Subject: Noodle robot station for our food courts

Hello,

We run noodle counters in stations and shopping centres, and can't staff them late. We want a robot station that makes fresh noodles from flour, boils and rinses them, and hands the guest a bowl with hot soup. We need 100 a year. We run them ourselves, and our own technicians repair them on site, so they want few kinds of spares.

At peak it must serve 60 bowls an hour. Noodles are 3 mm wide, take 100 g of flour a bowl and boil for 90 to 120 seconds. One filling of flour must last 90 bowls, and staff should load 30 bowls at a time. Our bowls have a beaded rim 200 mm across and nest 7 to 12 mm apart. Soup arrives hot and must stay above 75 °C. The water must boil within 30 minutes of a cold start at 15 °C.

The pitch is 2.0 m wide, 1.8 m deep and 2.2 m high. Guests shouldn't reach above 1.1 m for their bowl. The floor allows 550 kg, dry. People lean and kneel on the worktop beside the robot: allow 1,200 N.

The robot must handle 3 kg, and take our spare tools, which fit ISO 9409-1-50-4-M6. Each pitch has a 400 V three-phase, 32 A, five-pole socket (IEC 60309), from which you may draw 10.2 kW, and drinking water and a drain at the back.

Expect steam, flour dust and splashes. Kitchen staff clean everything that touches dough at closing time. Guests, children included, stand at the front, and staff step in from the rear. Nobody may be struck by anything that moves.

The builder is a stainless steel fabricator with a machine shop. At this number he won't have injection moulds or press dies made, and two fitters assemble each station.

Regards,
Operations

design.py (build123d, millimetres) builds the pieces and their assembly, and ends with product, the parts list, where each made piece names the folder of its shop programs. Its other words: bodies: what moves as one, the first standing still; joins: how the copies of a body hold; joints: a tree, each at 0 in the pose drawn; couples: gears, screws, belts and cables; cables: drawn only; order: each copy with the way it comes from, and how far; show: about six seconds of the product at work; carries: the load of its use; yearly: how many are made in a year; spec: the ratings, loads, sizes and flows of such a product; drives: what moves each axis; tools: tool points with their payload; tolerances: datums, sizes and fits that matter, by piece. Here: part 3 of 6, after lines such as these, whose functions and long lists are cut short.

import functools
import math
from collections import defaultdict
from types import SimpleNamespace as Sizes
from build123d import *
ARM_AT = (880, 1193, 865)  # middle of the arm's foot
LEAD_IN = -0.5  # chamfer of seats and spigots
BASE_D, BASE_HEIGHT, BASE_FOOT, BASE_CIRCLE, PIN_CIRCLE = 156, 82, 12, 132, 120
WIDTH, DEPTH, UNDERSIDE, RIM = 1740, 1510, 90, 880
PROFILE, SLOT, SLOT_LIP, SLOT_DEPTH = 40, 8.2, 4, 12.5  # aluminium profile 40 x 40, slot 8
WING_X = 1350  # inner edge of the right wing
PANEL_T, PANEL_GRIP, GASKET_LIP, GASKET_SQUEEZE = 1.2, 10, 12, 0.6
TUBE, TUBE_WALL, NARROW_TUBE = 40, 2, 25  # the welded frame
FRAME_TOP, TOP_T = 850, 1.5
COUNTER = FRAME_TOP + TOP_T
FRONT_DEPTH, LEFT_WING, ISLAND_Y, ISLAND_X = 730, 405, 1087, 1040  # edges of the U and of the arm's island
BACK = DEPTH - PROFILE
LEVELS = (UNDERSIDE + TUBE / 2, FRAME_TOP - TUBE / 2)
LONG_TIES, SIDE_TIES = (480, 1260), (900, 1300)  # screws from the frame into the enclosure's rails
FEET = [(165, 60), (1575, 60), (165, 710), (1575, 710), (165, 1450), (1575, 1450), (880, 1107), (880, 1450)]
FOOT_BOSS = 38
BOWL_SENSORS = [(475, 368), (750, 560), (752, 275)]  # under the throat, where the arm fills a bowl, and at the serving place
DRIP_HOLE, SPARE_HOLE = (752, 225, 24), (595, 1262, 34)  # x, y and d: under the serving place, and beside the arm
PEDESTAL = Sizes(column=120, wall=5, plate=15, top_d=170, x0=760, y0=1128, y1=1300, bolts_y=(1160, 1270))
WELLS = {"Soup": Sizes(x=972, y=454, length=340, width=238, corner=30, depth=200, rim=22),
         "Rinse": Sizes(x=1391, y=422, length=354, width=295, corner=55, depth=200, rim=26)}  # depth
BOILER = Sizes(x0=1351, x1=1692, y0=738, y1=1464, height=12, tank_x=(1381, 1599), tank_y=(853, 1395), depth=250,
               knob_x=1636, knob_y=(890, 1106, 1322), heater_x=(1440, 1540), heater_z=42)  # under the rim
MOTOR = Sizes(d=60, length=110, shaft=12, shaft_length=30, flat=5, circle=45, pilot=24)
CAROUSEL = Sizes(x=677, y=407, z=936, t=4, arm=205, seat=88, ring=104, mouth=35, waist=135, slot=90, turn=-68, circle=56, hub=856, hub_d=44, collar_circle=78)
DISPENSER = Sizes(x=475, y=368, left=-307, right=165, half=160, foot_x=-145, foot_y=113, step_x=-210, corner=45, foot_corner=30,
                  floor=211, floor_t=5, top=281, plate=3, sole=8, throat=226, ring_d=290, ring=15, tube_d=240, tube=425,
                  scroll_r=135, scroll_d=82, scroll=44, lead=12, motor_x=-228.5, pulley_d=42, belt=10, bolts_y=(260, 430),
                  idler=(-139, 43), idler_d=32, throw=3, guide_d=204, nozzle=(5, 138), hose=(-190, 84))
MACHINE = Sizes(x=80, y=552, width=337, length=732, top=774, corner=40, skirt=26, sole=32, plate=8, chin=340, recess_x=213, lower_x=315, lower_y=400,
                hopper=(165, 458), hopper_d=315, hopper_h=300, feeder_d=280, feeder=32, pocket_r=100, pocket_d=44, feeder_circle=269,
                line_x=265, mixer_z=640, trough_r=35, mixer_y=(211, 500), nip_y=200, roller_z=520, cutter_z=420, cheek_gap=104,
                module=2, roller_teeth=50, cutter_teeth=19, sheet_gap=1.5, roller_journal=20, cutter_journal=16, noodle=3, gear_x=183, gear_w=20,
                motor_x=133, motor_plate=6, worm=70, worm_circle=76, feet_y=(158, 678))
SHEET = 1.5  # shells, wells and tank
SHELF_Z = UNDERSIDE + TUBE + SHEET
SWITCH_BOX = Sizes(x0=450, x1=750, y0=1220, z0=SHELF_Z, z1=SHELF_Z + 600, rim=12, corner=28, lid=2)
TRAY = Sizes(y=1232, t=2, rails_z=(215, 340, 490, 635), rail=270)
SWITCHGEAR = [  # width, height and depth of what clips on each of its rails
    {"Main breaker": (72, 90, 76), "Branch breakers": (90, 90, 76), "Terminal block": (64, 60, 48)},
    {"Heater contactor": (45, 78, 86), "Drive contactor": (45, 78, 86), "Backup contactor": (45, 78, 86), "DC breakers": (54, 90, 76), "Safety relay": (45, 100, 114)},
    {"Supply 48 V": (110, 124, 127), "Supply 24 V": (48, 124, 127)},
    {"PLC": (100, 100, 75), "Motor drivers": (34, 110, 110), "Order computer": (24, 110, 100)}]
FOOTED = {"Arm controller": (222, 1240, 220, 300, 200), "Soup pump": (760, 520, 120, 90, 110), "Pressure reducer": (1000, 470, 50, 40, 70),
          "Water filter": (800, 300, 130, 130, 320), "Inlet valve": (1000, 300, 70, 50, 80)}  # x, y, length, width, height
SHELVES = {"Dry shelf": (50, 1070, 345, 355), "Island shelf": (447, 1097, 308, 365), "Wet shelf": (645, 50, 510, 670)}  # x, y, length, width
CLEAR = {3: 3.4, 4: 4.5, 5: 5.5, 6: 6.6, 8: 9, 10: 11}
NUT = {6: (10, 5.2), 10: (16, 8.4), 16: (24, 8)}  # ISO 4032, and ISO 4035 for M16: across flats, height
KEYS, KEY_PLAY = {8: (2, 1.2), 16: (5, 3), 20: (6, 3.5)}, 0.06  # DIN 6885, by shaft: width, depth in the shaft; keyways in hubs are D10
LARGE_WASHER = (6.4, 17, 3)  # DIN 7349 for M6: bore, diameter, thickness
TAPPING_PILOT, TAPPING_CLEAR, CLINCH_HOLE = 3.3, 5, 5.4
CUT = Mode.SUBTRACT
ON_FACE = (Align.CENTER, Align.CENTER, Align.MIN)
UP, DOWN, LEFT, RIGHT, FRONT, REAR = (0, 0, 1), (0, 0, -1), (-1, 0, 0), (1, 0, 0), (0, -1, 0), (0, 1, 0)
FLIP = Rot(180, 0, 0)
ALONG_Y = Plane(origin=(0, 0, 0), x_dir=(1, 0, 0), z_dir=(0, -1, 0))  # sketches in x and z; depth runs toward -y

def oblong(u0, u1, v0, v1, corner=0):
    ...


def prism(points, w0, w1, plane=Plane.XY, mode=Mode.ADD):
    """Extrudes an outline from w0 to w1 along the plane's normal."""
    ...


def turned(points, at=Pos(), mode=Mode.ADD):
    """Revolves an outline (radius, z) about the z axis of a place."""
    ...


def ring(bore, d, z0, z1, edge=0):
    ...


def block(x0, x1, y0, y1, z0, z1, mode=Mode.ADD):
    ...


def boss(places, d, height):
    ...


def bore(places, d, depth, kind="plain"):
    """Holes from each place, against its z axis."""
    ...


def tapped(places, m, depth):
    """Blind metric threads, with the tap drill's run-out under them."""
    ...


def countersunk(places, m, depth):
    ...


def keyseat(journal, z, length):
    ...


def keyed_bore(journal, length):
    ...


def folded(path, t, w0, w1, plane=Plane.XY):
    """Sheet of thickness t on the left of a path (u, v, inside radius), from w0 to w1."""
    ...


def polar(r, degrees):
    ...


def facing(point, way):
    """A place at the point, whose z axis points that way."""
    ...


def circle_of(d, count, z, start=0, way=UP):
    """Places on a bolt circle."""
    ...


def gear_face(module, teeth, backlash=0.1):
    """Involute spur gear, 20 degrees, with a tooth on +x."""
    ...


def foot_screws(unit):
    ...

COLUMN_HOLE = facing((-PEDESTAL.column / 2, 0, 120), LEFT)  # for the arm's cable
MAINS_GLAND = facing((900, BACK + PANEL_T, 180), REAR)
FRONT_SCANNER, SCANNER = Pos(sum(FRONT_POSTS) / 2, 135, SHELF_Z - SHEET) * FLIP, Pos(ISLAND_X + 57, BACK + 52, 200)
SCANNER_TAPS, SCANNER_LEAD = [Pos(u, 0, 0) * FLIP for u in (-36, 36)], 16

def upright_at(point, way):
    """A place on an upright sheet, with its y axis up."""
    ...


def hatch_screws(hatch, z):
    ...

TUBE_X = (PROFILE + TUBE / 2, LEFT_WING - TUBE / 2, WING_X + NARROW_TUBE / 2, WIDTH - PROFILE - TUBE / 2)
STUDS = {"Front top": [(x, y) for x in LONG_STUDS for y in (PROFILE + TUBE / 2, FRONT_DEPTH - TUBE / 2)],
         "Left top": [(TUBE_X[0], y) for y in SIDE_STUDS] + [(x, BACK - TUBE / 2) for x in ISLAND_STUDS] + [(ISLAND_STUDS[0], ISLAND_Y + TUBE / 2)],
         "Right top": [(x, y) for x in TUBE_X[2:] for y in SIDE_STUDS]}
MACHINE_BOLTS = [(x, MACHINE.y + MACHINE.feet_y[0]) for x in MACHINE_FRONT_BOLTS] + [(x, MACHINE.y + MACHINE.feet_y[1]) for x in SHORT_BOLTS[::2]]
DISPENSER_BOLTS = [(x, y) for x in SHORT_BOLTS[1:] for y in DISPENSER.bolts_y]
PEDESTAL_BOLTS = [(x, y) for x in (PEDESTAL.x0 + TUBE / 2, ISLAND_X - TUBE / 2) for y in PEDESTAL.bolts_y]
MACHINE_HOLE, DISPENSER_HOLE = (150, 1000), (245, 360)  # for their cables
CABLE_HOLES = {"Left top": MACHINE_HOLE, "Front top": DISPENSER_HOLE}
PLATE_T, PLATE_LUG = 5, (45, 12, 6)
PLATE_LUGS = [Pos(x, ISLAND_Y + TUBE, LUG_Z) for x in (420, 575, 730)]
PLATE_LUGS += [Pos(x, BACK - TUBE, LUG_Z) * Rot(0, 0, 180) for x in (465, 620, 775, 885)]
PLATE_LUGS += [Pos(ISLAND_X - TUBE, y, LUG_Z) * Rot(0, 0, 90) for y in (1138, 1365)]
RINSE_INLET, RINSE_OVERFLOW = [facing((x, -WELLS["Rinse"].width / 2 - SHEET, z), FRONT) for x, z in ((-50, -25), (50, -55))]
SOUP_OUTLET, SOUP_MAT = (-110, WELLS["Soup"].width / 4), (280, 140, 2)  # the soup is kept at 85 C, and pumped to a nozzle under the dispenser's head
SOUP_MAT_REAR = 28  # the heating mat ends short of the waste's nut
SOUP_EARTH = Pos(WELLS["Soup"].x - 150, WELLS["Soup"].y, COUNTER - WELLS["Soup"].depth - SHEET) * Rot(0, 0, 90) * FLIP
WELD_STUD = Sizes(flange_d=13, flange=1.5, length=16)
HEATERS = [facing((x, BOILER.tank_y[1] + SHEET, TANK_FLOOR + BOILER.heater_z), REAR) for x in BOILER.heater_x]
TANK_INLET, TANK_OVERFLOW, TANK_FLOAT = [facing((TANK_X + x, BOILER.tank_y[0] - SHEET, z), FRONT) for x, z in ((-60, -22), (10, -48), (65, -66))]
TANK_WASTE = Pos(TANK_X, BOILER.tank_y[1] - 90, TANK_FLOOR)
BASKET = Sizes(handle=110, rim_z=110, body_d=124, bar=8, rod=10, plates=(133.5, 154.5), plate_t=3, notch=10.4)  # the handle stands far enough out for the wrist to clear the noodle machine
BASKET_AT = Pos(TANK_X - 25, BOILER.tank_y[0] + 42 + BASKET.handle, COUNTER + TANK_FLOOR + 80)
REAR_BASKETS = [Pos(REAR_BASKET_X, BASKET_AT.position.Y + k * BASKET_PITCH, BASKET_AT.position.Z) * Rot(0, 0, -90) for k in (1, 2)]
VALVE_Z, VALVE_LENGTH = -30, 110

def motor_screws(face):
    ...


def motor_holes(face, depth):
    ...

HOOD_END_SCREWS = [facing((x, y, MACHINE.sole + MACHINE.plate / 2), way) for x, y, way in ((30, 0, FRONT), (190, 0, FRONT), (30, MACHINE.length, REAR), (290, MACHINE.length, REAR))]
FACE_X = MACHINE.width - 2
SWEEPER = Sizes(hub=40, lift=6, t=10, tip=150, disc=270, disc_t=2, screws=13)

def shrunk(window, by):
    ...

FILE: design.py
# ================================================================ noodle machine: works
FEEDER_FLOOR, SPOUT_D = 12, 50
BULKHEAD_X = MACHINE.recess_x - MACHINE.plate
CHEEK_X = MACHINE.recess_x + MACHINE.cheek_gap
SOLE_TOP = MACHINE.sole + MACHINE.plate
ROLLERS = [(MACHINE.nip_y + side * MACHINE.module * MACHINE.roller_teeth / 2, MACHINE.roller_z) for side in (-1, 1)]
CUTTERS = [(MACHINE.nip_y + side * MACHINE.module * MACHINE.cutter_teeth / 2, MACHINE.cutter_z) for side in (-1, 1)]
TIE_BARS = [(MACHINE.nip_y - 35, 458), (MACHINE.nip_y + 35, 458), (MACHINE.nip_y - 110, 578), (MACHINE.nip_y + 110, 578)]
COMB_BARS = [(MACHINE.nip_y + side * 13, 385) for side in (-1, 1)]
# The cutter is a cassette: behind the face trim, two thumb screws let it pull out with its gears and combs, to be washed
CASSETTE = Sizes(half=48, ear=74, z0=372, z1=446, play=0.2)
CASSETTE_POSTS = [(MACHINE.nip_y + side * 62, MACHINE.cutter_z) for side in (-1, 1)]
SPACERS = [(110, 385), (320, 385), (80, 470), (330, 540)]
BRACKET_SCREWS = [(y, MACHINE.mixer_z + 51) for y in (250, 400)]
MIXER_COUPLING_Y = MACHINE.mixer_y[1] + 28
MIXER_MOTOR_Y = MIXER_COUPLING_Y + MOTOR.shaft_length + 1
MIXER_MOUNT_SCREWS = [(MIXER_MOTOR_Y + 34, MACHINE.mixer_z + v) for v in (-22, 22)]
BUSH_WALL, BUSH_FLANGE = 1.5, 1.5
PUMP = (90, 560)
PUMP_SCREWS = [(PUMP[0] + u, PUMP[1]) for u in (-42, 42)]


def on_side(points, x, way=RIGHT):
    """Places on a plate that stands across x."""
    return [facing((x, y, z), way) for y, z in points]


def make_feeder_bowl():
    m, r = MACHINE, MACHINE.feeder_d / 2
    with BuildPart() as bowl:
        turned([(MOTOR.pilot / 2 + 0.1, 0, LEAD_IN), (r, 0, -1), (r, m.feeder), (r - 11, m.feeder, LEAD_IN), (r - 11, FEEDER_FLOOR), (MOTOR.pilot / 2 + 0.1, FEEDER_FLOOR)])
        countersunk(motor_screws(Pos(0, 0, FEEDER_FLOOR)), 5, FEEDER_FLOOR)
        tapped(circle_of(m.feeder_circle, 6, m.feeder, 30), 4, 12)
        bore([Pos(m.pocket_r, 0, FEEDER_FLOOR)], m.pocket_d + 2, FEEDER_FLOOR)
        bore([Pos(m.pocket_r, 0, 0) * FLIP], SPOUT_D + 0.1, 8)
    return bowl.part


def make_feeder_wheel():
    """Each pocket carries 30 ml of flour from the hopper to the spout."""
    m, height = MACHINE, MACHINE.feeder - FEEDER_FLOOR - 0.5
    with BuildPart() as wheel:
        Cylinder(m.feeder_d / 2 - 12, height, align=ON_FACE)
        bore(circle_of(2 * m.pocket_r, 6, height, 30), m.pocket_d, height)
        prism(feeder_hub_outline(0.2), 0, height, mode=CUT)
    return wheel.part


FEEDER_HUB = Sizes(width=22, length=38, height=20, corner=6, z=FEEDER_FLOOR + 0.3)


def feeder_hub_outline(play=0):
    u, v = FEEDER_HUB.width / 2 + play, FEEDER_HUB.length / 2 + play
    return oblong(-u, u, -v, v, FEEDER_HUB.corner)


def make_feeder_hub():
    """Takes the shaft's flat in steel, and drives the wheel, which floats on it, by its long sides."""
    with BuildPart() as hub:
        prism(feeder_hub_outline(), 0, FEEDER_HUB.height)
        prism(SHAFT_HOLE, 0, FEEDER_HUB.height, mode=CUT)
        tapped(sweeper_screws(FEEDER_HUB.height), 5, 13.5)
    return hub.part


def make_sweeper_hub():
    """Its nose stands on the motor's shaft, whose bearing so carries the flour's weight."""
    nose = FEEDER_HUB.z + FEEDER_HUB.height - MOTOR.shaft_length
    with BuildPart() as hub:
        turned([(0, -nose), (4.5, -nose, LEAD_IN), (4.5, 0), (SWEEPER.hub / 2, 0), (SWEEPER.hub / 2, SWEEPER.lift), (0, SWEEPER.lift)])
        bore(sweeper_screws(SWEEPER.lift), CLEAR[5], SWEEPER.lift)
    return hub.part


def sweeper_screws(z):
    return circle_of(2 * SWEEPER.screws, 2, z, 90)


def make_sweeper_disc(d, t):
    """The disc over the sweeper, which carries the flour's weight and lets it run in at the rim"""
    with BuildPart() as disc:
        Cylinder(d / 2, t, align=ON_FACE)
        bore(sweeper_screws(t), CLEAR[5], t)
    return disc.part


def make_sweeper():
    """Two arms whose tips lead, and so draw the flour in from the hopper's wall to the feeder's inlet"""
    arm = [(0, -22, 20), (40, -9), (100, -9, 20), (*polar(SWEEPER.tip, 15), 2), (*polar(SWEEPER.tip, 23), 2), (94, 9, 10), (40, 9)]
    with BuildPart() as sweeper:
        prism(arm + [(-u, -v, *edge) for u, v, *edge in arm], 0, SWEEPER.t)
        bore(sweeper_screws(SWEEPER.t), CLEAR[5], SWEEPER.t)
    return sweeper.part


SHAFT_HOLE = [(-6.05, -6.05), (MOTOR.flat + 0.05, -6.05), (MOTOR.flat + 0.05, 6.05), (-6.05, 6.05)]  # drives on the shaft's flat


def make_machine_sole():
    m, x0, y0, y1 = MACHINE, SHEET, SHEET + 0.5, MACHINE.length - SHEET - 0.5
    with BuildPart() as sole:
        prism([(x0, y0), (m.recess_x, y0), (m.recess_x, m.lower_y, 4), (m.lower_x, m.lower_y), (m.lower_x, y1), (x0, y1)], m.sole, SOLE_TOP)
        for place, (near, far) in zip(HOOD_END_SCREWS, 2 * [(SHEET, y0)] + 2 * [(y1, m.length - SHEET)]):  # lands for the hood's end screws
            block(place.position.X - 10, place.position.X + 10, near, far, m.sole, SOLE_TOP)
        bore([Pos(x, y, SOLE_TOP) for x, y in PUMP_SCREWS], 5, m.plate)
        bore([Pos(MACHINE_HOLE[0] - m.x, MACHINE_HOLE[1] - m.y, SOLE_TOP)], 40, m.plate)
        tapped([place * Pos(0, 0, -SHEET) for place in HOOD_END_SCREWS], 4, 10)
    return sole.part


def make_machine_foot():
    with BuildPart() as foot:
        Cylinder(15, MACHINE.sole, align=ON_FACE)
        tapped([FLIP], 8, 16)
    return foot.part


def bush_seats(x, rolls, journal, bars):
    bore(on_side(rolls, x), journal + 2 * BUSH_WALL, MACHINE.plate)
    bore(on_side(bars, x), CLEAR[6], MACHINE.plate)


def cassette_outline(half, inset=0):
    return oblong(MACHINE.nip_y - half + inset, MACHINE.nip_y + half - inset, CASSETTE.z0 + inset, CASSETTE.z1 - inset, 8)


def make_cassette_back():
    """Lies in the bulkhead's window, which locates it."""
    with BuildPart() as plate:
        prism(cassette_outline(CASSETTE.half, CASSETTE.play), BULKHEAD_X, MACHINE.recess_x, Plane.YZ)
        bush_seats(MACHINE.recess_x, CUTTERS, MACHINE.cutter_journal, COMB_BARS)
    return plate.part


def make_cassette_front():
    with BuildPart() as plate:
        prism(cassette_outline(CASSETTE.ear), CHEEK_X, CHEEK_X + MACHINE.plate, Plane.YZ)
        bush_seats(CHEEK_X + MACHINE.plate, CUTTERS, MACHINE.cutter_journal, COMB_BARS + CASSETTE_POSTS)
    return plate.part


def make_bulkhead():
    m = MACHINE
    with BuildPart() as plate:
        prism([(4, SOLE_TOP), (m.length - 20, SOLE_TOP), (m.length - 20, m.chin + 40, 10), (MIXER_MOTOR_Y + 55, 560, 10), (MIXER_MOTOR_Y + 55, 705, 10), (60, 705, 10), (4, 600, 10)], BULKHEAD_X, m.recess_x, Plane.YZ)
        prism(oblong(m.lower_y + 40, m.length - 70, 90, m.chin - 40, 20), BULKHEAD_X, m.recess_x, Plane.YZ, CUT)
        prism(cassette_outline(CASSETTE.half), BULKHEAD_X, m.recess_x, Plane.YZ, CUT)
        bush_seats(m.recess_x, ROLLERS, m.roller_journal, TIE_BARS + CASSETTE_POSTS)
        bore(on_side(SPACERS + BRACKET_SCREWS + MIXER_MOUNT_SCREWS, m.recess_x), 6, m.plate)
        bore(on_side([(m.mixer_y[1] - 60, 520)], m.recess_x), 30, m.plate)  # for the mixer's cable and hose
    return plate.part


def make_cheek():
    m = MACHINE
    with BuildPart() as plate:
        prism([(m.nip_y - 60, CASSETTE.z1 + 2, 10), (m.nip_y + 60, CASSETTE.z1 + 2, 10), (m.nip_y + 126, 520, 10), (m.nip_y + 126, 594, 10), (m.nip_y - 126, 594, 10), (m.nip_y - 126, 520, 10)], CHEEK_X, CHEEK_X + m.plate, Plane.YZ)
        bush_seats(CHEEK_X + m.plate, ROLLERS, m.roller_journal, TIE_BARS)
    return plate.part


def make_lower_cover():
    m = MACHINE
    with BuildPart() as cover:
        folded([(m.recess_x, m.lower_y), (m.lower_x, m.lower_y, 8), (m.lower_x, m.length - 2)], SHEET, SOLE_TOP, m.chin)
    return cover.part


def make_outlet_plate():
    m = MACHINE
    with BuildPart() as plate:
        prism(oblong(m.recess_x, FACE_X - 0.5, 2, m.length - 2), m.chin, m.chin + SHEET)
        prism(oblong(m.recess_x + 6, FACE_X - 16, m.nip_y - 35, m.nip_y + 35, 10), m.chin, m.chin + SHEET, mode=CUT)
    return plate.part


def make_outlet_guide():
    """Leads the noodles away from the bulkhead, into the basket's mouth."""
    m = MACHINE
    with BuildPart() as guide:
        folded([(m.recess_x, m.chin + 28), (m.recess_x, m.chin + 16, 1.5), (m.recess_x + 17, m.chin + 2)], SHEET, -m.nip_y - 30, 30 - m.nip_y, ALONG_Y)
    return guide.part


def make_bush(journal, length=MACHINE.plate):
    with BuildPart() as bush:
        r = journal / 2
        turned([(r + 0.02, BUSH_FLANGE), (r + 5, BUSH_FLANGE), (r + 5, 0), (r + BUSH_WALL + 0.04, 0), (r + BUSH_WALL + 0.04, -length, -0.4), (r + 0.02, -length)])
    return bush.part


ROLL_START, ROLL_END = MACHINE.recess_x + BUSH_FLANGE + 0.2, CHEEK_X - BUSH_FLANGE - 0.2
GEAR_KEY, WORM_KEY = 16, 50
COUPLING_FLAT = Sizes(depth=1, length=14)  # on the driven ends of cutter roll and mixer shaft; the coupling's set screw bears on it
GROOVES, GROOVE_W, GROOVE_DEPTH = 16, MACHINE.noodle + 0.15, 4  # each noodle passes a pocket 3 wide and 2 deep: 190 mm2 in all, for a sheet of 150


def coupling_flat(journal, start):
    block(journal / 2 - COUPLING_FLAT.depth, journal, -journal, journal, start, start + COUPLING_FLAT.length, CUT)


def make_roll(journal, start, body, coupled=False):
    """A roll along z, which is x of the machine; body is the outline between its shoulders."""
    r, end, seat = journal / 2, CHEEK_X + MACHINE.plate, MACHINE.gear_x + MACHINE.gear_w
    with BuildPart() as roll:
        turned([(0, start), (r - 0.01, start, LEAD_IN), (r - 0.01, ROLL_START), *body, (r - 0.01, ROLL_END), (r - 0.01, end, LEAD_IN), (0, end)])
        keyseat(journal, seat - MACHINE.gear_w / 2, GEAR_KEY)
        if start < MACHINE.motor_x:
            keyseat(journal, MACHINE.motor_x - MACHINE.worm / 2, WORM_KEY)
        if coupled:
            coupling_flat(journal, start)
    return roll.part


def make_roller(driven):
    m = MACHINE
    r = (m.module * m.roller_teeth - m.sheet_gap) / 2
    return make_roll(m.roller_journal, m.motor_x - m.worm + 2 if driven else m.gear_x - 1, [(r, ROLL_START, LEAD_IN), (r, ROLL_END, LEAD_IN)])


def cutter_grooves(driven):
    """Where each groove starts. The lands of one roll run in the grooves of the other."""
    first = (ROLL_START + ROLL_END - GROOVE_W) / 2 - (GROOVES - 0.5) * MACHINE.noodle
    return [first + (2 * k + driven) * MACHINE.noodle for k in range(GROOVES)]


def make_cutter_roll(driven):
    m = MACHINE
    r, width = m.module * m.cutter_teeth / 2 + 1, GROOVE_W
    grooves = [p for z in cutter_grooves(driven) for p in ((r, z), (r - GROOVE_DEPTH, z), (r - GROOVE_DEPTH, z + width), (r, z + width))]
    first, last = cutter_grooves(False)[0], cutter_grooves(True)[-1] + width
    body = [(r - GROOVE_DEPTH, ROLL_START), (r - GROOVE_DEPTH, first + 0.15), (r, first + 0.15), *grooves, (r, ROLL_END)] if driven else [(r, ROLL_START), *grooves, (r, last - 0.15), (r - GROOVE_DEPTH, last - 0.15), (r - GROOVE_DEPTH, ROLL_END)]
    return make_roll(m.cutter_journal, m.motor_x + MOTOR.shaft_length + 2 if driven else m.gear_x - 1, body, driven)


def make_roll_gear(teeth, journal):
    m = MACHINE
    with BuildPart() as gear:
        extrude(gear_face(m.module, teeth, 0.15), m.gear_w, dir=UP)
        keyed_bore(journal, m.gear_w)
    return gear.part


def make_tie_bar():
    """Lies along z; the scraper is screwed to its +y face."""
    length = MACHINE.cheek_gap
    with BuildPart() as bar:
        block(-10, 10, -5, 5, -length / 2, length / 2)
        tapped([Pos(0, 0, length / 2), Pos(0, 0, -length / 2) * FLIP], 6, 12)
        bore(SCRAPER_SCREWS, 4, 10)
    return bar.part


SCRAPER_SCREWS = [facing((0, 5, z), REAR) for z in (-25, 25)]


def make_scraper():
    half = (ROLL_END - ROLL_START) / 2
    with BuildPart() as blade:
        block(-10, 16.7, 5, 6, -half, half)
        bore([Pos(0, 1, 0) * place for place in SCRAPER_SCREWS], CLEAR[4], 1)
    return blade.part


def make_comb():
    """Its teeth stand in a cutter roll's grooves, and strip the noodles."""
    half, middle, tooth = (ROLL_END - ROLL_START) / 2, (ROLL_START + ROLL_END) / 2, 2.5
    with BuildPart() as comb:
        block(-10, 17, 5, 6, -half, half)
        for start in cutter_grooves(False):
            z = start - middle + (GROOVE_W - tooth) / 2
            block(17, 23, 5, 6, z, z + tooth)
        bore([Pos(0, 1, 0) * place for place in SCRAPER_SCREWS], CLEAR[4], 1)
    return comb.part


def make_spacer():
    with BuildPart() as spacer:
        ring(CLEAR[6], 16, 0, BULKHEAD_X - MACHINE.motor_x - MACHINE.motor_plate, -0.4)
    return spacer.part


def across(point, x):
    """The place of something that turns about the machine's x at (y, z); its own x points up."""
    return Plane(origin=(x, *point), x_dir=UP, z_dir=RIGHT).location


def worm_screws(x):
    return [across(ROLLERS[1], x) * place for place in circle_of(MACHINE.worm_circle, 4, 0, 45)]


def make_motor_plate():
    m = MACHINE
    x = m.motor_x + m.motor_plate
    with BuildPart() as plate:
        prism([(95, 370, 10), (335, 370, 10), (345, 575, 10), (200, 575, 10), (62, 480, 10)], m.motor_x, x, Plane.YZ)
        motor_holes(across(CUTTERS[0], x), m.motor_plate)
        bore(on_side(SPACERS, x) + worm_screws(x), CLEAR[6], m.motor_plate)
        bore(on_side(ROLLERS[1:], x), 40, m.motor_plate)
    return plate.part


def make_worm_gearmotor():
    """Its flange lies at z = 0; the motor points toward -y."""
    m = MACHINE
    with BuildPart() as drive:
        prism(oblong(-62, 42, -42, 42, 8), -m.worm, 0)
        boss([facing((-34, -42, -m.worm / 2), FRONT)], 66, 130)
        bore([Pos()], 32.1, m.worm)
        bore([Pos(0, 0, -20)], 50.1, m.worm - 40)
        bore(circle_of(m.worm_circle, 4, 0, 45), 6, 12)
    return drive.part


def make_worm_output():
    m, (width, depth) = MACHINE, KEYS[MACHINE.roller_journal]
    with BuildPart() as sleeve:
        ring(m.roller_journal, 32, -m.worm, 0)
        ring(32, 50, 20.1 - m.worm, -20.1)  # its wheel
        block(0, m.roller_journal / 2 - depth + width + 0.3, -width / 2, width / 2, -m.worm, 0, CUT)
    return sleeve.part


COUPLING_SCREW = facing((16, 0, 10), RIGHT)


def make_coupling(shaft):
    """One hub of a jaw coupling that pulls apart; its two claws reach past z = 0, between those of its mate."""
    with BuildPart() as hub:
        ring(18, 32, -3.7, 4)
        for side in (-1, 1):
            prism([(side * u, side * v) for u, v, _ in oblong(-0.05, 20, -20, 0.05)], -4, 4, mode=CUT)
        ring(shaft + 0.02, 32, 4, 17)
        bore([COUPLING_SCREW], 5, 12)
    return hub.part


def mixer_axis(y):
    """Place on the mixer's axis; its z points from the motor toward the rollers, its x up."""
    return Plane(origin=(MACHINE.line_x, y, MACHINE.mixer_z), x_dir=UP, z_dir=FRONT).location


# The mixer is a closed tub that comes out through the window, after two thumb screws. Turning backward, its paddles knead the batch against the
# rear wall, for as long as the recipe asks; turning forward, they push it out under the front bearing, past a silicone flap, into the rollers' nip
BRACKET_T, MIXER_JOURNAL, TROUGH_WALL = 4, 16, 38

TUB_END_SCREWS, FLAP_SCREWS = [(-33, -33), (50, 20)], [(30, -22), (30, 22)]  # up and across, from the mixer's axis
WATER_Y, COLLAR_D, COLLAR_H, FLAP_T = 415, 60, 26, 2


def on_tub(points, y, way=UP):
    """Places on one of the tub's end walls; UP faces the rollers."""
    return [mixer_axis(y) * facing((u, v, 0), way) for u, v in points]


def make_mixer_bracket():
    """Back and both end walls of the tub."""
    m, (y0, y1) = MACHINE, MACHINE.mixer_y
    x = m.line_x + m.trough_r + 8
    with BuildPart() as bracket:
        folded([(x, y1), (m.recess_x, y1, 5), (m.recess_x, y0, 5), (x, y0)], BRACKET_T, m.mixer_z - 42, m.mixer_z + 60)
        with BuildSketch(Plane(mixer_axis(y0))):
            Circle(m.trough_r)
            Circle(15, mode=CUT)
            Rectangle(m.trough_r, 2 * m.trough_r, align=(Align.MIN, Align.CENTER), mode=CUT)
        extrude(amount=-BRACKET_T, mode=CUT)
        bore([mixer_axis(y1 - BRACKET_T)], 2 * m.trough_r, BRACKET_T)  # the shaft is drawn out through it
        bore([mixer_axis(y0)], MIXER_JOURNAL + 2 * BUSH_WALL, BRACKET_T)
        bore(on_tub(FLAP_SCREWS, y0) + on_tub(TUB_END_SCREWS, y1, DOWN), 5, BRACKET_T)
        bore(on_side(BRACKET_SCREWS, m.recess_x + BRACKET_T), CLEAR[6], BRACKET_T)
    return bracket.part


def make_tub_end():
    """Lies about the mixer's axis, with x up."""
    with BuildPart() as plate:
        prism(oblong(-42, 60, -42, 42, 5), -BRACKET_T, 0)
        bore([Pos()], MIXER_JOURNAL + 2 * BUSH_WALL, BRACKET_T)
        bore([Pos(u, v, 0) for u, v in TUB_END_SCREWS], CLEAR[5], BRACKET_T)
    return plate.part


def make_flap(bottom):
    """The flap over the tub's outlet, and the strip that clamps its top."""
    with BuildPart() as flap:
        prism(oblong(bottom, 39, -39, 39, 4), 0, FLAP_T)
        bore([Pos(u, v, FLAP_T) for u, v in FLAP_SCREWS], CLEAR[5], FLAP_T)
        if bottom < 0:
            bore([Pos(0, 0, FLAP_T)], 24, FLAP_T)
    return flap.part


def make_tub_lid():
    m, (y0, y1) = MACHINE, MACHINE.mixer_y
    half, top = m.trough_r + 3 * SHEET, m.mixer_z + TROUGH_WALL + SHEET
    with BuildPart() as lid:
        folded([(m.line_x + half, top - 14), (m.line_x + half, top, 1.5), (m.line_x - half, top, 1.5), (m.line_x - half, top - 14)], SHEET, BRACKET_T + 0.5 - y1, -BRACKET_T - 0.5 - y0, ALONG_Y)
        bore([Pos(m.line_x, m.hopper[1], top)], COLLAR_D - 4, SHEET)
        bore([Pos(m.line_x, WATER_Y, top)], 8, SHEET)
    return lid.part


def make_mixer_mount():
    m, y = MACHINE, MIXER_MOTOR_Y - BRACKET_T
    with BuildPart() as mount:
        folded([(m.recess_x, y + 52), (m.recess_x, y, 5), (m.line_x + 36, y)], BRACKET_T, m.mixer_z - 36, m.mixer_z + 36)
        motor_holes(mixer_axis(y), BRACKET_T)
        bore(on_side(MIXER_MOUNT_SCREWS, m.recess_x + BRACKET_T), CLEAR[6], BRACKET_T)
    return mount.part


def make_trough():
    m, r = MACHINE, MACHINE.trough_r + SHEET
    with BuildPart() as trough:
        with BuildSketch(ALONG_Y.offset(-m.mixer_y[0] - BRACKET_T)):
            with Locations((m.line_x, m.mixer_z + 100)):
                SlotCenterToCenter(200, 2 * r, rotation=90)
                SlotCenterToCenter(200, 2 * m.trough_r, rotation=90, mode=CUT)
            with Locations((m.line_x, m.mixer_z + TROUGH_WALL)):
                Rectangle(4 * r, 400, align=(Align.CENTER, Align.MIN), mode=CUT)
        extrude(amount=m.mixer_y[1] - m.mixer_y[0] - 2 * BRACKET_T, dir=REAR)
    return trough.part


MIXER_D, PADDLE_PITCH, PADDLES = 22, 45, 10  # the paddles stand at 45 degrees, and push the dough toward the rollers as the shaft turns forward
PADDLE = Sizes(first=16.5, step=28, width=38, root=12, flare=10, side=18.5, height=22.5, crown=60, t=3)  # their paths overlap, and the crowned tip follows the trough


def make_mixer_shaft():
    """z from the tub's rear face."""
    length, r, journal = MACHINE.mixer_y[1] - MACHINE.mixer_y[0], MIXER_D / 2, MIXER_JOURNAL / 2 - 0.01
    start, z0, z1 = MACHINE.mixer_y[1] - MIXER_COUPLING_Y + 1, BUSH_FLANGE + 0.3, length - BRACKET_T - BUSH_FLANGE - 0.3
    with BuildPart() as shaft:
        turned([(0, start), (journal, start, LEAD_IN), (journal, z0), (r, z0), (r, z1), (journal, z1), (journal, length + 4, LEAD_IN), (0, length + 4)])
        coupling_flat(MIXER_JOURNAL, start)
    return shaft.part


def make_paddle():
    p = PADDLE
    root, half = p.root / 2, p.width / 2
    with BuildPart() as paddle:
        prism([(0, -root), (p.flare, -half, 2), (p.side, -half, 2), (p.height, 0, p.crown), (p.side, half, 2), (p.flare, half, 2), (0, root)], -p.t / 2, p.t / 2)
    return paddle.part


def make_water_pump():
    with BuildPart() as pump:
        prism(oblong(-50, 50, -25, 25, 5), 0, 3)
        prism(oblong(-30, 30, -45, 45, 10), 3, 70)
        bore([Pos(u, 0, 3) for u in (-42, 42)], CLEAR[5], 3)
    return pump.part


# ================================================================ electrics and plumbing
BOX_SCREWS = [(x, y) for x in (SWITCH_BOX.x0 + 40, SWITCH_BOX.x1 - 40) for y in (1270, 1400)]
TRAY_SCREWS = [facing((x, TRAY.y, z), REAR) for x in (SWITCH_BOX.x0 + 50, SWITCH_BOX.x1 - 50) for z in (SWITCH_BOX.z0 + 28, SWITCH_BOX.z1 - 28)]
LID_SCREWS = [facing((x, BACK, z), REAR) for x in (SWITCH_BOX.x0 + 14, SWITCH_BOX.x1 - 14) for z in (SWITCH_BOX.z0 + 14, SWITCH_BOX.z1 - 14)]
RAILS = [upright_at(((SWITCH_BOX.x0 + SWITCH_BOX.x1 + TRAY.rail) / 2, TRAY.y + TRAY.t, z), REAR) for z in TRAY.rails_z]
RAIL_SCREWS = (8, TRAY.rail - 8)
EARTH_STUD, FRAME_EARTH = upright_at((SWITCH_BOX.x0 + 35, TRAY.y + TRAY.t, TRAY.rails_z[2] + 45), REAR), Pos(356, 1410, SHELF_Z) * Rot(0, 0, 90)
WASHER_T = 0.7
BOX_GLAND, MAIN_SWITCH = facing((SWITCH_BOX.x1, 1380, MAINS_GLAND.position.Z), RIGHT), facing((690, BACK, 660), REAR)
LID_EARTH = upright_at((560, BACK, 560), FRONT)
ENTRY = (1382, 1422, 385, 710)  # y0, y1, z0, z1 of the opening for the cables, in the box's left wall
ENTRY_HOLES = []  # y, z and d of each cable that passes it


def box_outline(inset=0, corner=0):
    b = SWITCH_BOX
    return oblong(b.x0 + inset, b.x1 - inset, b.z0 + inset, b.z1 - inset, corner)


def make_switch_box():
    b = SWITCH_BOX
    with BuildPart() as box:
        prism(box_outline(), -BACK, -b.y0, ALONG_Y)
        prism(box_outline(SHEET), SHEET - BACK, -b.y0 - SHEET, ALONG_Y, CUT)
        prism(box_outline(b.rim, -b.corner), -BACK, SHEET - BACK, ALONG_Y, CUT)
        prism(oblong(*ENTRY, 5), b.x0, b.x0 + SHEET, Plane.YZ, CUT)
        boss([place * FLIP for place in TRAY_SCREWS], 14, TRAY.y - b.y0 - SHEET)
        bore(TRAY_SCREWS, 6, 10)
        bore(LID_SCREWS, TAPPING_PILOT, SHEET)
        bore([Pos(x, y, b.z0 + SHEET) for x, y in BOX_SCREWS], TAPPING_CLEAR, SHEET)
        bore([BOX_GLAND], 25.3, SHEET)
    return box.part


def make_box_lid():
    """Its foamed-in gasket is not drawn"""
    t = SWITCH_BOX.lid
    with BuildPart() as lid:
        prism(box_outline(0, 3), -BACK - t, -BACK, ALONG_Y)
        bore([place * Pos(0, 0, t) for place in LID_SCREWS], TAPPING_CLEAR, t)
        bore([MAIN_SWITCH * Pos(0, 0, t)], 22.3, t)
        bore([LID_EARTH], 6, t)
    return lid.part


def make_cable_entry():
    """A rubber plate whose membranes grip and seal each cable."""
    x = SWITCH_BOX.x0
    with BuildPart() as plate:
        for grow, x0, x1 in ((4, x - 4, x), (0, x, x + SHEET), (2, x + SHEET, x + 4)):
            prism(oblong(*shrunk(ENTRY, -grow), 5 + grow), x0, x1, Plane.YZ)
        for y, z, d in ENTRY_HOLES:
            bore([facing((x + 4, y, z), RIGHT)], d, 8)
    return plate.part


def make_main_switch():
    with BuildPart() as switch:
        prism(oblong(-24, 24, -24, 24, 3), -45, 0)
        boss([Pos()], 22, 12)
    return switch.part


def make_switch_handle():
    with BuildPart() as handle:
        turned([(11, 0), (32, 0), (32, 12, 3), (0, 12), (0, 11), (11, 11)])
        prism(oblong(-7, 7, -28, 28, 4), 12, 30)
    return handle.part


def make_tray():
    t = TRAY
    with BuildPart() as tray:
        prism(box_outline(SWITCH_BOX.rim + 2, -SWITCH_BOX.corner), -t.y - t.t, -t.y, ALONG_Y)
        bore([place * Pos(0, 0, t.t) for place in TRAY_SCREWS], CLEAR[6], t.t)
        bore([rail * Pos(u, 0, 0) for rail in RAILS for u in RAIL_SCREWS], TAPPING_PILOT, t.t)
        bore([EARTH_STUD], 6, t.t)
    return tray.part


def make_earth_lug():
    """Ring terminal M6 with its barrel along -x."""
    with BuildPart() as lug:
        ring(6.4, 12, 0, 1)
        block(-14, -5, -3, 3, 0, 1)
        boss([facing((-12, 0, 3), LEFT)], 6, 10)
    return lug.part


def make_weld_stud():
    """Earth stud M6; its flange is welded to the sheet at z = 0."""
    s = WELD_STUD
    with BuildPart() as stud:
        turned([(0, 0), (s.flange_d / 2, 0), (s.flange_d / 2, s.flange), (3, s.flange), (3, s.flange + s.length, -0.4), (0, s.flange + s.length)])
    return stud.part


def make_din_rail():
    """Top-hat rail 35 x 7.5 to EN 60715, along x."""
    with BuildPart() as rail:
        prism([(-17.5, 7.5), (-17.5, 6.5), (-13.5, 6.5), (-13.5, 0), (13.5, 0), (13.5, 6.5), (17.5, 6.5), (17.5, 7.5), (12.5, 7.5), (12.5, 1), (-12.5, 1), (-12.5, 7.5)], 0, TRAY.rail, Plane.YZ)
        bore([Pos(u, 0, 1) for u in RAIL_SCREWS], TAPPING_CLEAR, 1)
    return rail.part


def make_rail_device(width, height, depth):
    """Switchgear whose sprung feet hook under the rail's flanges, which lie at z = 6.5 to 7.5."""
    half = [(17.5, 7.5), (17.5, 6.5), (16.9, 6.5), (17.5, 3), (18.7, 3), (18.7, 22), (20.5, 22), (20.5, 3), (height / 2, 3), (height / 2, 0.7 * depth), (0.3 * height, 0.7 * depth), (0.3 * height, depth)]
    with BuildPart() as device:
        prism(half + [(-u, v) for u, v in half[::-1]], 0, width, Plane.YZ)
    return device.part


def make_footed_unit(length, width, height):
    """A cased unit on a foot plate with two screw holes."""
    with BuildPart() as unit:
        prism(oblong(-length / 2 - 20, length / 2 + 20, -width / 2, width / 2, 4), 0, 2)
        prism(oblong(-length / 2, length / 2, -width / 2, width / 2, 8), 2, height)
        bore([Pos(side * (length / 2 + 12), 0, 2) for side in (-1, 1)], TAPPING_CLEAR, 2)
    return unit.part


def make_stop_button():
    with BuildPart() as button:
        turned([(0, -42), (10.5, -42), (10.5, -16), (11, -16), (11, 0), (15, 0), (15, 10), (10, 10), (10, 20), (20, 20), (20, 30, 6), (0, 30)])
    return button.part


def make_reset_button():
    """A key switch for a 22 mm hole (IEC 60947-5-1), without its key."""
    with BuildPart() as button:
        turned([(0, -42), (10.5, -42), (10.5, -16), (11, -16), (11, 0), (15, 0), (15, 10, 2), (9, 10), (9, 18, 1), (0, 18)])
        prism(oblong(-4, 4, -1, 1), 6, 18, mode=CUT)
    return button.part


def make_gland():
    with BuildPart() as gland:
        turned([(CORD_D / 2, -11), (12.5, -11), (12.5, 0), (16, 0), (16, 7), (14, 7), (14, 28, 4), (CORD_D / 2, 28)])
    return gland.part


def make_mains_plug():
    """Five-pole plug to IEC 60309, 32 A; the cord enters at z = 0."""
    with BuildPart() as plug:
        turned([(0, 0), (15, 0, 3), (15, 25), (PLUG_D / 2, 45, 8), (PLUG_D / 2, 125, -1), (31.7, 125), (31.7, 171), (28.5, 171), (28.5, 125), (0, 125)])
        boss(circle_of(30.3, 5, 125), 6, 44)
    return plug.part


PLUG_D, CORD_D = 76, 17  # five cores of 4 mm2


def make_scanner():
    with BuildPart() as scanner:
        prism(oblong(-45, 45, -40, 40, 8), 0, 50)
        turned([(0, 50), (36, 50), (30, 80, 5), (0, 80)])
        bore(SCANNER_TAPS, 4, 10)
    return scanner.part


# ================================================================ where each copy stands, and the order of assembly
PLACES, BODIES = defaultdict(list), defaultdict(list)
JOINS, JOINTS, COUPLES, DRIVES, CABLES, ORDER = [], [], [], [], [], []


def xyz(vector):
    return [round(v, 4) for v in Vector(vector)]


def point(place, x=0, y=0, z=0):
    return xyz((place * Pos(x, y, z)).position)


def heading(place, way=UP):
    return xyz((place * Pos(way)).position - place.position)


def copy_of(piece, place, body="frame"):
    PLACES[piece].append(place)
    BODIES[body].append(f"{piece}-{len(PLACES[piece])}")
    return BODIES[body][-1]


def step(steps, copies, way, travel, **more):
    steps.append({"put": list(copies), "from": list(way), "travel": travel, **more})


def thread_in(steps, copies, *moves):
    """Copies that come in round a corner; the moves lead from their place outward."""
    steps.append({"put": list(copies), "path": [list(move) for move in moves]})


def put(steps, piece, place, way=UP, travel=100, body="frame", **more):
    """One copy in a step of its own."""
    name = copy_of(piece, place, body)
    step(steps, [name], way, travel, **more)
    return name


def put_all(steps, piece, places, way=UP, travel=100, body="frame"):
    names = [copy_of(piece, place, body) for place in places]
    step(steps, names, way, travel)
    return names


def fasten(steps, piece, places, travel=60, body="frame"):
    """Screws, each driven along its own axis."""
    ways = defaultdict(list)
    for place in places:
        ways[tuple(heading(place))].append(copy_of(piece, place, body))
    for way, names in ways.items():
        step(steps, names, way, travel)
    return [name for names in ways.values() for name in names]


def put_group(steps, name, own_steps, way=UP, travel=300, **more):
    steps.append({"group": name, "steps": own_steps})
    step(steps, ["@" + name], way, travel, **more)


def join(kind, one, *others):
    JOINS.extend([one, other, kind] for other in others)


def hinge(name, on, moves, place, **more):
    JOINTS.append({"name": name, "type": "hinge", "on": on, "moves": moves, "at": point(place), "axis": heading(place), **more})


def along_x(x, y, z):
    return Pos(x, y, z)


def along_y(x, y, z):
    return Pos(x, y, z) * Rot(0, 0, 90)


def grommet(steps, piece, *places):
    steps.append({"put": [copy_of(piece, place) for place in places], "in_place": "opened"})


def earth_terminal(steps, place):
    """Toothed washer, ring terminal and nut, on a stud."""
    for piece, z in (("Toothed washer", WASHER_T), ("Earth lug", WASHER_T), ("Nut M6", WASHER_T + 1)):
        put(steps, piece, place * Pos(0, 0, z), heading(place), 30)


def earth_point(steps, sheet, place, t):
    """A clinch stud with its terminal."""
    join("press", sheet, put(steps, "Clinch stud M6x16", place * Pos(0, 0, -t), heading(place, DOWN), 30))
    earth_terminal(steps, place)


def hatch(steps, piece, size, place):
    put(steps, piece, place, heading(place), 100)
    fasten(steps, "Tapping screw", [place * screw for screw in hatch_screws(size, PANEL_T)], 40)


def gearmotor(steps, piece, face, body, turn=0, travel=160):
    """Case and shaft of a small gearmotor, in one step from behind; gives both names."""
    pair = [copy_of(piece, face), copy_of(piece + " shaft", face * Rot(0, 0, turn), body)]
    step(steps, pair, heading(face, DOWN), travel)
    return pair


# ---------------------------------------------------------------- frame
def lay_out_frame():
    steps, tubes = [], []  # tubes: (copy, x0, x1, y0, y1, z) of each, to find the seams
    half, front, back = TUBE / 2, PROFILE + TUBE / 2, BACK - TUBE / 2

    def tube(piece, x, y, z, length, lengthwise, width=TUBE):
        name = put(steps, piece, (along_y if lengthwise else along_x)(x, y, z), UP, 100)
        box = (x - width / 2, x + width / 2, y, y + length) if lengthwise else (x, x + length, y - half, y + half)
        join("weld", name, *[other for other, *b, level in tubes if level == z and touch(box, b)])  # TIG
        tubes.append((name, *box, z))
        return name

    def touch(a, b):
        gaps = (max(a[0], b[0]) - min(a[1], b[1]), max(a[2], b[2]) - min(a[3], b[3]))
        return max(gaps) < 0.01 and min(gaps) < -10

    def under(x0, x1, y0, y1, z):
        return [name for name, *b, level in tubes if level == z and min(x1, b[1]) - max(x0, b[0]) > 10 and min(y1, b[3]) - max(y0, b[2]) > 10]

    def level(z):
        short = LEFT_WING - 2 * TUBE - PROFILE
        for y in (front, FRONT_DEPTH - half):
            tube("Long tube", PROFILE, y, z, WIDTH - 2 * PROFILE, False)
        for x in (TUBE_X[0], TUBE_X[1], 1180, TUBE_X[3]):
            tube("Front tube", x, PROFILE + TUBE, z, FRONT_DEPTH - PROFILE - 2 * TUBE, True)
        for x in (TUBE_X[0], TUBE_X[1], TUBE_X[3]):
            tube("Side tube", x, FRONT_DEPTH, z, BACK - FRONT_DEPTH, True)
        tube("Narrow tube", TUBE_X[2], FRONT_DEPTH, z, BACK - FRONT_DEPTH, True, NARROW_TUBE)
        for x in (PROFILE + TUBE, WING_X + NARROW_TUBE):
            tube("Short tube", x, back, z, short, False)
        for y in (ISLAND_Y + half, back):
            tube("Island tube", LEFT_WING, y, z, ISLAND_X - LEFT_WING - 2, False)
        for x in (ISLAND_X - half, PEDESTAL.x0 + half)[: 2 if z == LEVELS[0] else 1]:
            tube("Pedestal tube", x, ISLAND_Y + TUBE, z, BACK - ISLAND_Y - 2 * TUBE, True)
        if z == LEVELS[1]:
            for y in (*DISPENSER.bolts_y, MACHINE_BOLTS[2][1]):
                tube("Short tube", PROFILE + TUBE, y, z, short, False)

    level(LEVELS[0])
    for x, y in FEET:
        join("weld", put(steps, "Foot boss", Pos(x, y, UNDERSIDE - FOOT_BOSS), DOWN, 60), *under(x - 15, x + 15, y - 15, y + 15, LEVELS[0]))
    posts = [(x, y) for x in (TUBE_X[0], 1180, TUBE_X[3]) for y in (front, FRONT_DEPTH - half)] + [(TUBE_X[1], front), (620, FRONT_DEPTH - half), (TUBE_X[1], 1040)]
    posts += [(x, back) for x in (TUBE_X[0], TUBE_X[1], ISLAND_X - half, WING_X + half, TUBE_X[3])] + [(x, ISLAND_Y + half) for x in (LEFT_WING + half, ISLAND_X - half)]
    uprights = put_all(steps, "Upright", [Pos(x, y, UNDERSIDE + TUBE) * Rot(0, -90, 0) for x, y in posts])
    for name, (x, y) in zip(uprights, posts):
        join("weld", name, *under(x - half, x + half, y - half, y + half, LEVELS[0]))
    for piece, (x, y, length, width) in SHELVES.items():
        join("weld", put(steps, piece, Pos(x, y, UNDERSIDE + TUBE), UP, 720), *under(x, x + length, y, y + width, LEVELS[0]))  # stitched
    level(LEVELS[1])
    for name, (x, y) in zip(uprights, posts):
        join("weld", name, *under(x - half, x + half, y - half, y + half, LEVELS[1]))
    ties = [((x, front + half, LEVELS[0]), REAR) for x in LONG_TIES] + [((x + half * way[0], y, LEVELS[0]), way) for x, way in ((TUBE_X[0], RIGHT), (TUBE_X[3], LEFT)) for y in SIDE_TIES]
    upright = lambda points, z: [((x, y, z - half), DOWN) for x, y in points]
    # the tops' M6 studs pass the widest sleeves, whose 2.5 mm of play takes up the scatter of a welded frame
    sleeves = {6: ties, 8: upright(MACHINE_BOLTS + DISPENSER_BOLTS, LEVELS[1]), 10: upright(sum(STUDS.values(), []), LEVELS[1]) + upright(PEDESTAL_BOLTS, LEVELS[0])}
    for m, mouths in sleeves.items():
        for mouth, way in mouths:
            x, y, z = xyz(Vector(mouth) - Vector(way) * half)
            inward = way if way != DOWN else UP
            join("weld", put(steps, f"Crush sleeve M{m}", facing(mouth, way), inward, TUBE + 5), *under(x - 8, x + 8, y - 8, y + 8, z))  # dressed flush
    join("weld", put(steps, "Carousel bridge", Pos(CAROUSEL.x, PROFILE + TUBE, FRAME_TOP)), "Long tube-3", "Long tube-4")
    for place in PLATE_LUGS:
        x, y, _ = point(place, PLATE_LUG[0] / 2, -TUBE / 2)
        join("weld", put(steps, "Plate lug", place), *under(x - 8, x + 8, y - 8, y + 8, LEVELS[1]))
    earth_point(steps, "Dry shelf-1", FRAME_EARTH, SHEET)
    for x, y in FEET:
        own = []
        foot = put(own, "Foot", Pos(x, y, 0))
        put(own, "Lock nut M16", Pos(x, y, UNDERSIDE - FOOT_BOSS - NUT[16][1]), UP, 40)
        put_group(steps, foot.lower(), own, DOWN, 60)
    put_group(ORDER, "frame", steps, UP, 100)

    steps, z = [], UNDERSIDE + TUBE
    foot = put(steps, "Pedestal foot", Pos(*ARM_AT[:2], z))
    join("weld", put(steps, "Pedestal column", Pos(*ARM_AT[:2], z + PEDESTAL.plate)), foot, put(steps, "Pedestal top", Pos(ARM_AT)))  # MAG
    join("press", "Pedestal top-1", *put_all(steps, "Dowel pin 6x16", [Pos(ARM_AT) * place for place in circle_of(PIN_CIRCLE, 2, -8)], UP, 30))
    grommet(steps, "Column grommet", Pos(*ARM_AT[:2], z + PEDESTAL.plate) * COLUMN_HOLE)
    ORDER.append({"group": "pedestal", "steps": steps})
    thread_in(ORDER, ["@pedestal"], (0, 0, 3), (-45, 60, 0), (0, 0, 800))
    bolts = [copy_of("Cap screw M10x70", Pos(x, y, z + PEDESTAL.plate)) for x, y in PEDESTAL_BOLTS]
    step(ORDER, bolts[:2], UP, 800)
    thread_in(ORDER, bolts[2:], (0, 0, 90), (150, 0, 0))
    put_all(ORDER, "Nut M10", [Pos(x, y, UNDERSIDE) * FLIP for x, y in PEDESTAL_BOLTS], DOWN, 30)


# ---------------------------------------------------------------- electrics
def lay_out_electrics():
    steps = []
    put(steps, "Switch box", Pos())
    grommet(steps, "Cable entry", Pos())
    through_wall(steps, "Cable gland", BOX_GLAND, "Gland nut", SHEET, 40, 30)
    ORDER.append({"group": "switch box", "steps": steps})
    thread_in(ORDER, ["@switch box"], (0, 0, 5), (0, 400, 0))
    fasten(ORDER, "Tapping screw", [Pos(x, y, SHELF_Z + SHEET) for x, y in BOX_SCREWS], 40)
    steps = []
    earth_point(steps, put(steps, "Electrical tray", Pos()), EARTH_STUD, TRAY.t)
    for rail_at, devices in zip(RAILS, SWITCHGEAR):
        rail = put(steps, "DIN rail", rail_at, REAR, 150)
        fasten(steps, "Tapping screw", [rail_at * Pos(u, 0, 1) for u in RAIL_SCREWS], 140)
        u = 16
        for piece, (width, _, _) in devices.items():
            join("snap", put(steps, piece, rail_at * Pos(u, 0, 0), REAR, 150), rail)
            DEVICE_AT[piece] = rail_at * Pos(u + width / 2, 0, 0)
            u += width + 1
    put_group(ORDER, "switchgear", steps, REAR, 300)
    fasten(ORDER, "Button screw M6x10", [place * Pos(0, 0, TRAY.t) for place in TRAY_SCREWS], 260)
    for piece, (x, y, length, _, _) in FOOTED.items():
        thread_in(ORDER, [copy_of(piece, Pos(x, y, SHELF_Z))], (0, 0, 5), (-700, 0, 0) if y > FRONT_DEPTH else (0, -600, 0))
        fasten(ORDER, "Tapping screw", [Pos(*at, SHELF_Z + 2) for at in foot_screws(piece)], 40)
    thread_in(ORDER, [copy_of("Safety scanner", FRONT_SCANNER)], (0, 0, -45), (0, -250, 0))
    fasten(ORDER, "Button screw M4x10", [FRONT_SCANNER * tap * Pos(0, 0, SHEET) for tap in SCANNER_TAPS], 40)


DEVICE_AT = {}


# ---------------------------------------------------------------- tops, wells, boiler
def through_wall(steps, piece, place, nut, wall=SHEET, travel=120, nut_travel=80):
    """A fitting that a back nut clamps in a sheet."""
    name = put(steps, piece, place, heading(place), travel)
    put(steps, nut, place * Pos(0, 0, -wall) * FLIP, heading(place, DOWN), nut_travel)
    return name


def lay_out_tops():
    join("glue", put(ORDER, "Island plate", Pos()), *[f"Plate lug-{n + 1}" for n in range(len(PLATE_LUGS))])  # silicone
    for piece, studs in STUDS.items():
        steps = []
        top = put(steps, piece, Pos(0, 0, FRAME_TOP))
        join("press", top, *put_all(steps, "Clinch stud M6x55", [Pos(x, y, COUNTER) * FLIP for x, y in studs], UP, 60))
        if piece in CABLE_HOLES:
            grommet(steps, "Top grommet", Pos(*CABLE_HOLES[piece], COUNTER))
        if piece == "Front top":
            join("weld", top, put(steps, "Drip spigot", Pos(*DRIP_HOLE[:2], COUNTER), DOWN, 40))
            for at in BOWL_SENSORS:
                through_wall(steps, "Bowl sensor", Pos(*at, COUNTER), "Nut M12x1", TOP_T, 60, 60)
        if piece == "Left top":
            join("snap", put(steps, "Blind grommet", Pos(*SPARE_HOLE[:2], COUNTER), UP, 20), top)
        put_group(ORDER, piece.lower(), steps, UP, 100)
        for x, y in studs:
            outward = (-100, 0, 0) if x == TUBE_X[0] else (400, 0, 0) if x in TUBE_X else (0, -50 - y, 0) if y < FRONT_DEPTH else (0, DEPTH + 50 - y, 0)
            for fastener, z in (("Large washer M6", 0), ("Nut M6", LARGE_WASHER[2])):
                thread_in(ORDER, [copy_of(fastener, Pos(x, y, FRAME_TOP - TUBE - z) * (FLIP if z else Pos()))], (0, 0, -30), outward)
    # the joints between the tops are filled with food-grade silicone
    join("glue", put(ORDER, "Pedestal seal", Pos(*ARM_AT[:2], COUNTER + 3), UP, 30), "Left top-1", "Pedestal top-1")

    for kind, w in WELLS.items():
        steps, at = [], Pos(w.x, w.y, COUNTER)
        rim = put(steps, f"{kind} well rim", at)
        halves = (f"{kind} well wall", "Rinse well front" if kind == "Rinse" else "Soup well wall")
        walls = [put(steps, piece, at * Rot(0, 0, turn), DOWN, 250) for piece, turn in zip(halves, (0, 180))]
        floor = put(steps, f"{kind} well floor", at * Pos(0, 0, -w.depth), DOWN, 50)
        for one in (rim, floor):
            join("weld", one, *walls)  # TIG, ground smooth
        join("weld", *walls)
        if kind == "Soup":
            join("weld", floor, put(steps, "Weld stud M6x16", SOUP_EARTH, DOWN, 30))  # capacitor discharge, which leaves the inside smooth
            earth_terminal(steps, SOUP_EARTH * Pos(0, 0, WELD_STUD.flange))
        drain = at * Pos(0, w.width / 4, -w.depth)
        fitting = through_wall(steps, "Waste", drain, "Waste nut", travel=330)
        join("rests", put(steps, "Waste plug", drain, UP, 300), fitting)
        if kind == "Soup":
            through_wall(steps, "Tank connector", at * Pos(*SOUP_OUTLET, -w.depth), "Pipe nut", travel=330)
            join("glue", put(steps, "Soup heater", at * Pos(-SOUP_MAT[0] / 2, SOUP_MAT_REAR - SOUP_MAT[1], -w.depth - SHEET - SOUP_MAT[2]), DOWN, 60), floor)
        put_group(ORDER, f"{kind.lower()} well", steps, UP, 300)
        join("glue", rim, "Front top-1")  # food-grade silicone
    for place in (RINSE_INLET, RINSE_OVERFLOW):
        through_wall(ORDER, "Tank connector", Pos(WELLS["Rinse"].x, WELLS["Rinse"].y, COUNTER) * place, "Pipe nut", travel=45)

    b, steps, at = BOILER, [], Pos(0, 0, COUNTER)
    rim = put(steps, "Boiler rim", at)
    tank = put(steps, "Boiler tank", at, DOWN, 300)
    sides = put_all(steps, "Tank side", [at * Pos(x, 0, 0) for x in (b.tank_x[0] - SHEET, b.tank_x[1])], DOWN, 300)
    join("weld", rim, tank, *sides)
    join("weld", tank, *sides)
    join("weld", put(steps, "Basket seat", Pos(0, 0, BASKET_AT.position.Z + BASKET.rim_z)), *sides)
    through_wall(steps, "Waste", at * TANK_WASTE, "Waste nut", travel=330)
    for n, y in enumerate(b.knob_y, 1):
        seat, body = at * Pos(b.knob_x, y, b.height), f"knob {n}"
        pair = [copy_of("Thermostat", seat), copy_of("Thermostat spindle", seat, body)]
        step(steps, pair, DOWN, 300)
        put(steps, "Thermostat nut", seat, UP, 40)
        put(steps, "Knob", seat, UP, 40, body)
        fasten(steps, "Set screw M4x10", [seat * facing((12, 0, 14), RIGHT)], 30, body)
        hinge(body, "frame", body, seat, range=[-135, 135], holds_by=pair)
    put_group(ORDER, "boiler", steps, UP, 350)
    join("glue", rim, "Right top-1")
    for place in HEATERS:
        through_wall(ORDER, "Immersion heater", at * place, "Heater nut", travel=450, nut_travel=510)
    for place in (TANK_INLET, TANK_OVERFLOW):
        through_wall(ORDER, "Tank connector", at * place, "Pipe nut", travel=45, nut_travel=30)
    put(ORDER, "Float switch", at * TANK_FLOAT, FRONT, 85)
    thread_in(ORDER, [copy_of("Pipe nut", at * TANK_FLOAT * Pos(0, 0, -SHEET) * FLIP)], (0, 72, 0), (0, 0, 200))
    join("glue", put(ORDER, "Tank jacket", at, DOWN, 260), tank)
    put(ORDER, "Drain valve", at * TANK_WASTE * Pos(0, 0, VALVE_Z), DOWN, 60)
    # Each basket hangs free in its seat, and the arm carries it to outlet, rinse well and bowl; only its lift is a joint here
    for body, place in zip(("basket", "basket 2", "basket 3"), (BASKET_AT, *REAR_BASKETS)):
        steps = []
        basket = put(steps, "Basket", place, body=body)
        join("weld", basket, *[put(steps, "Grip plate", place * Pos(0, -BASKET.handle, z), UP, 40, body) for z in BASKET.plates])
        put_group(ORDER, body, steps, UP, 250)
        JOINTS.append({"name": body, "type": "slide", "on": "frame", "moves": body, "at": point(place), "axis": UP, "range": [0, 200], "loose": True})
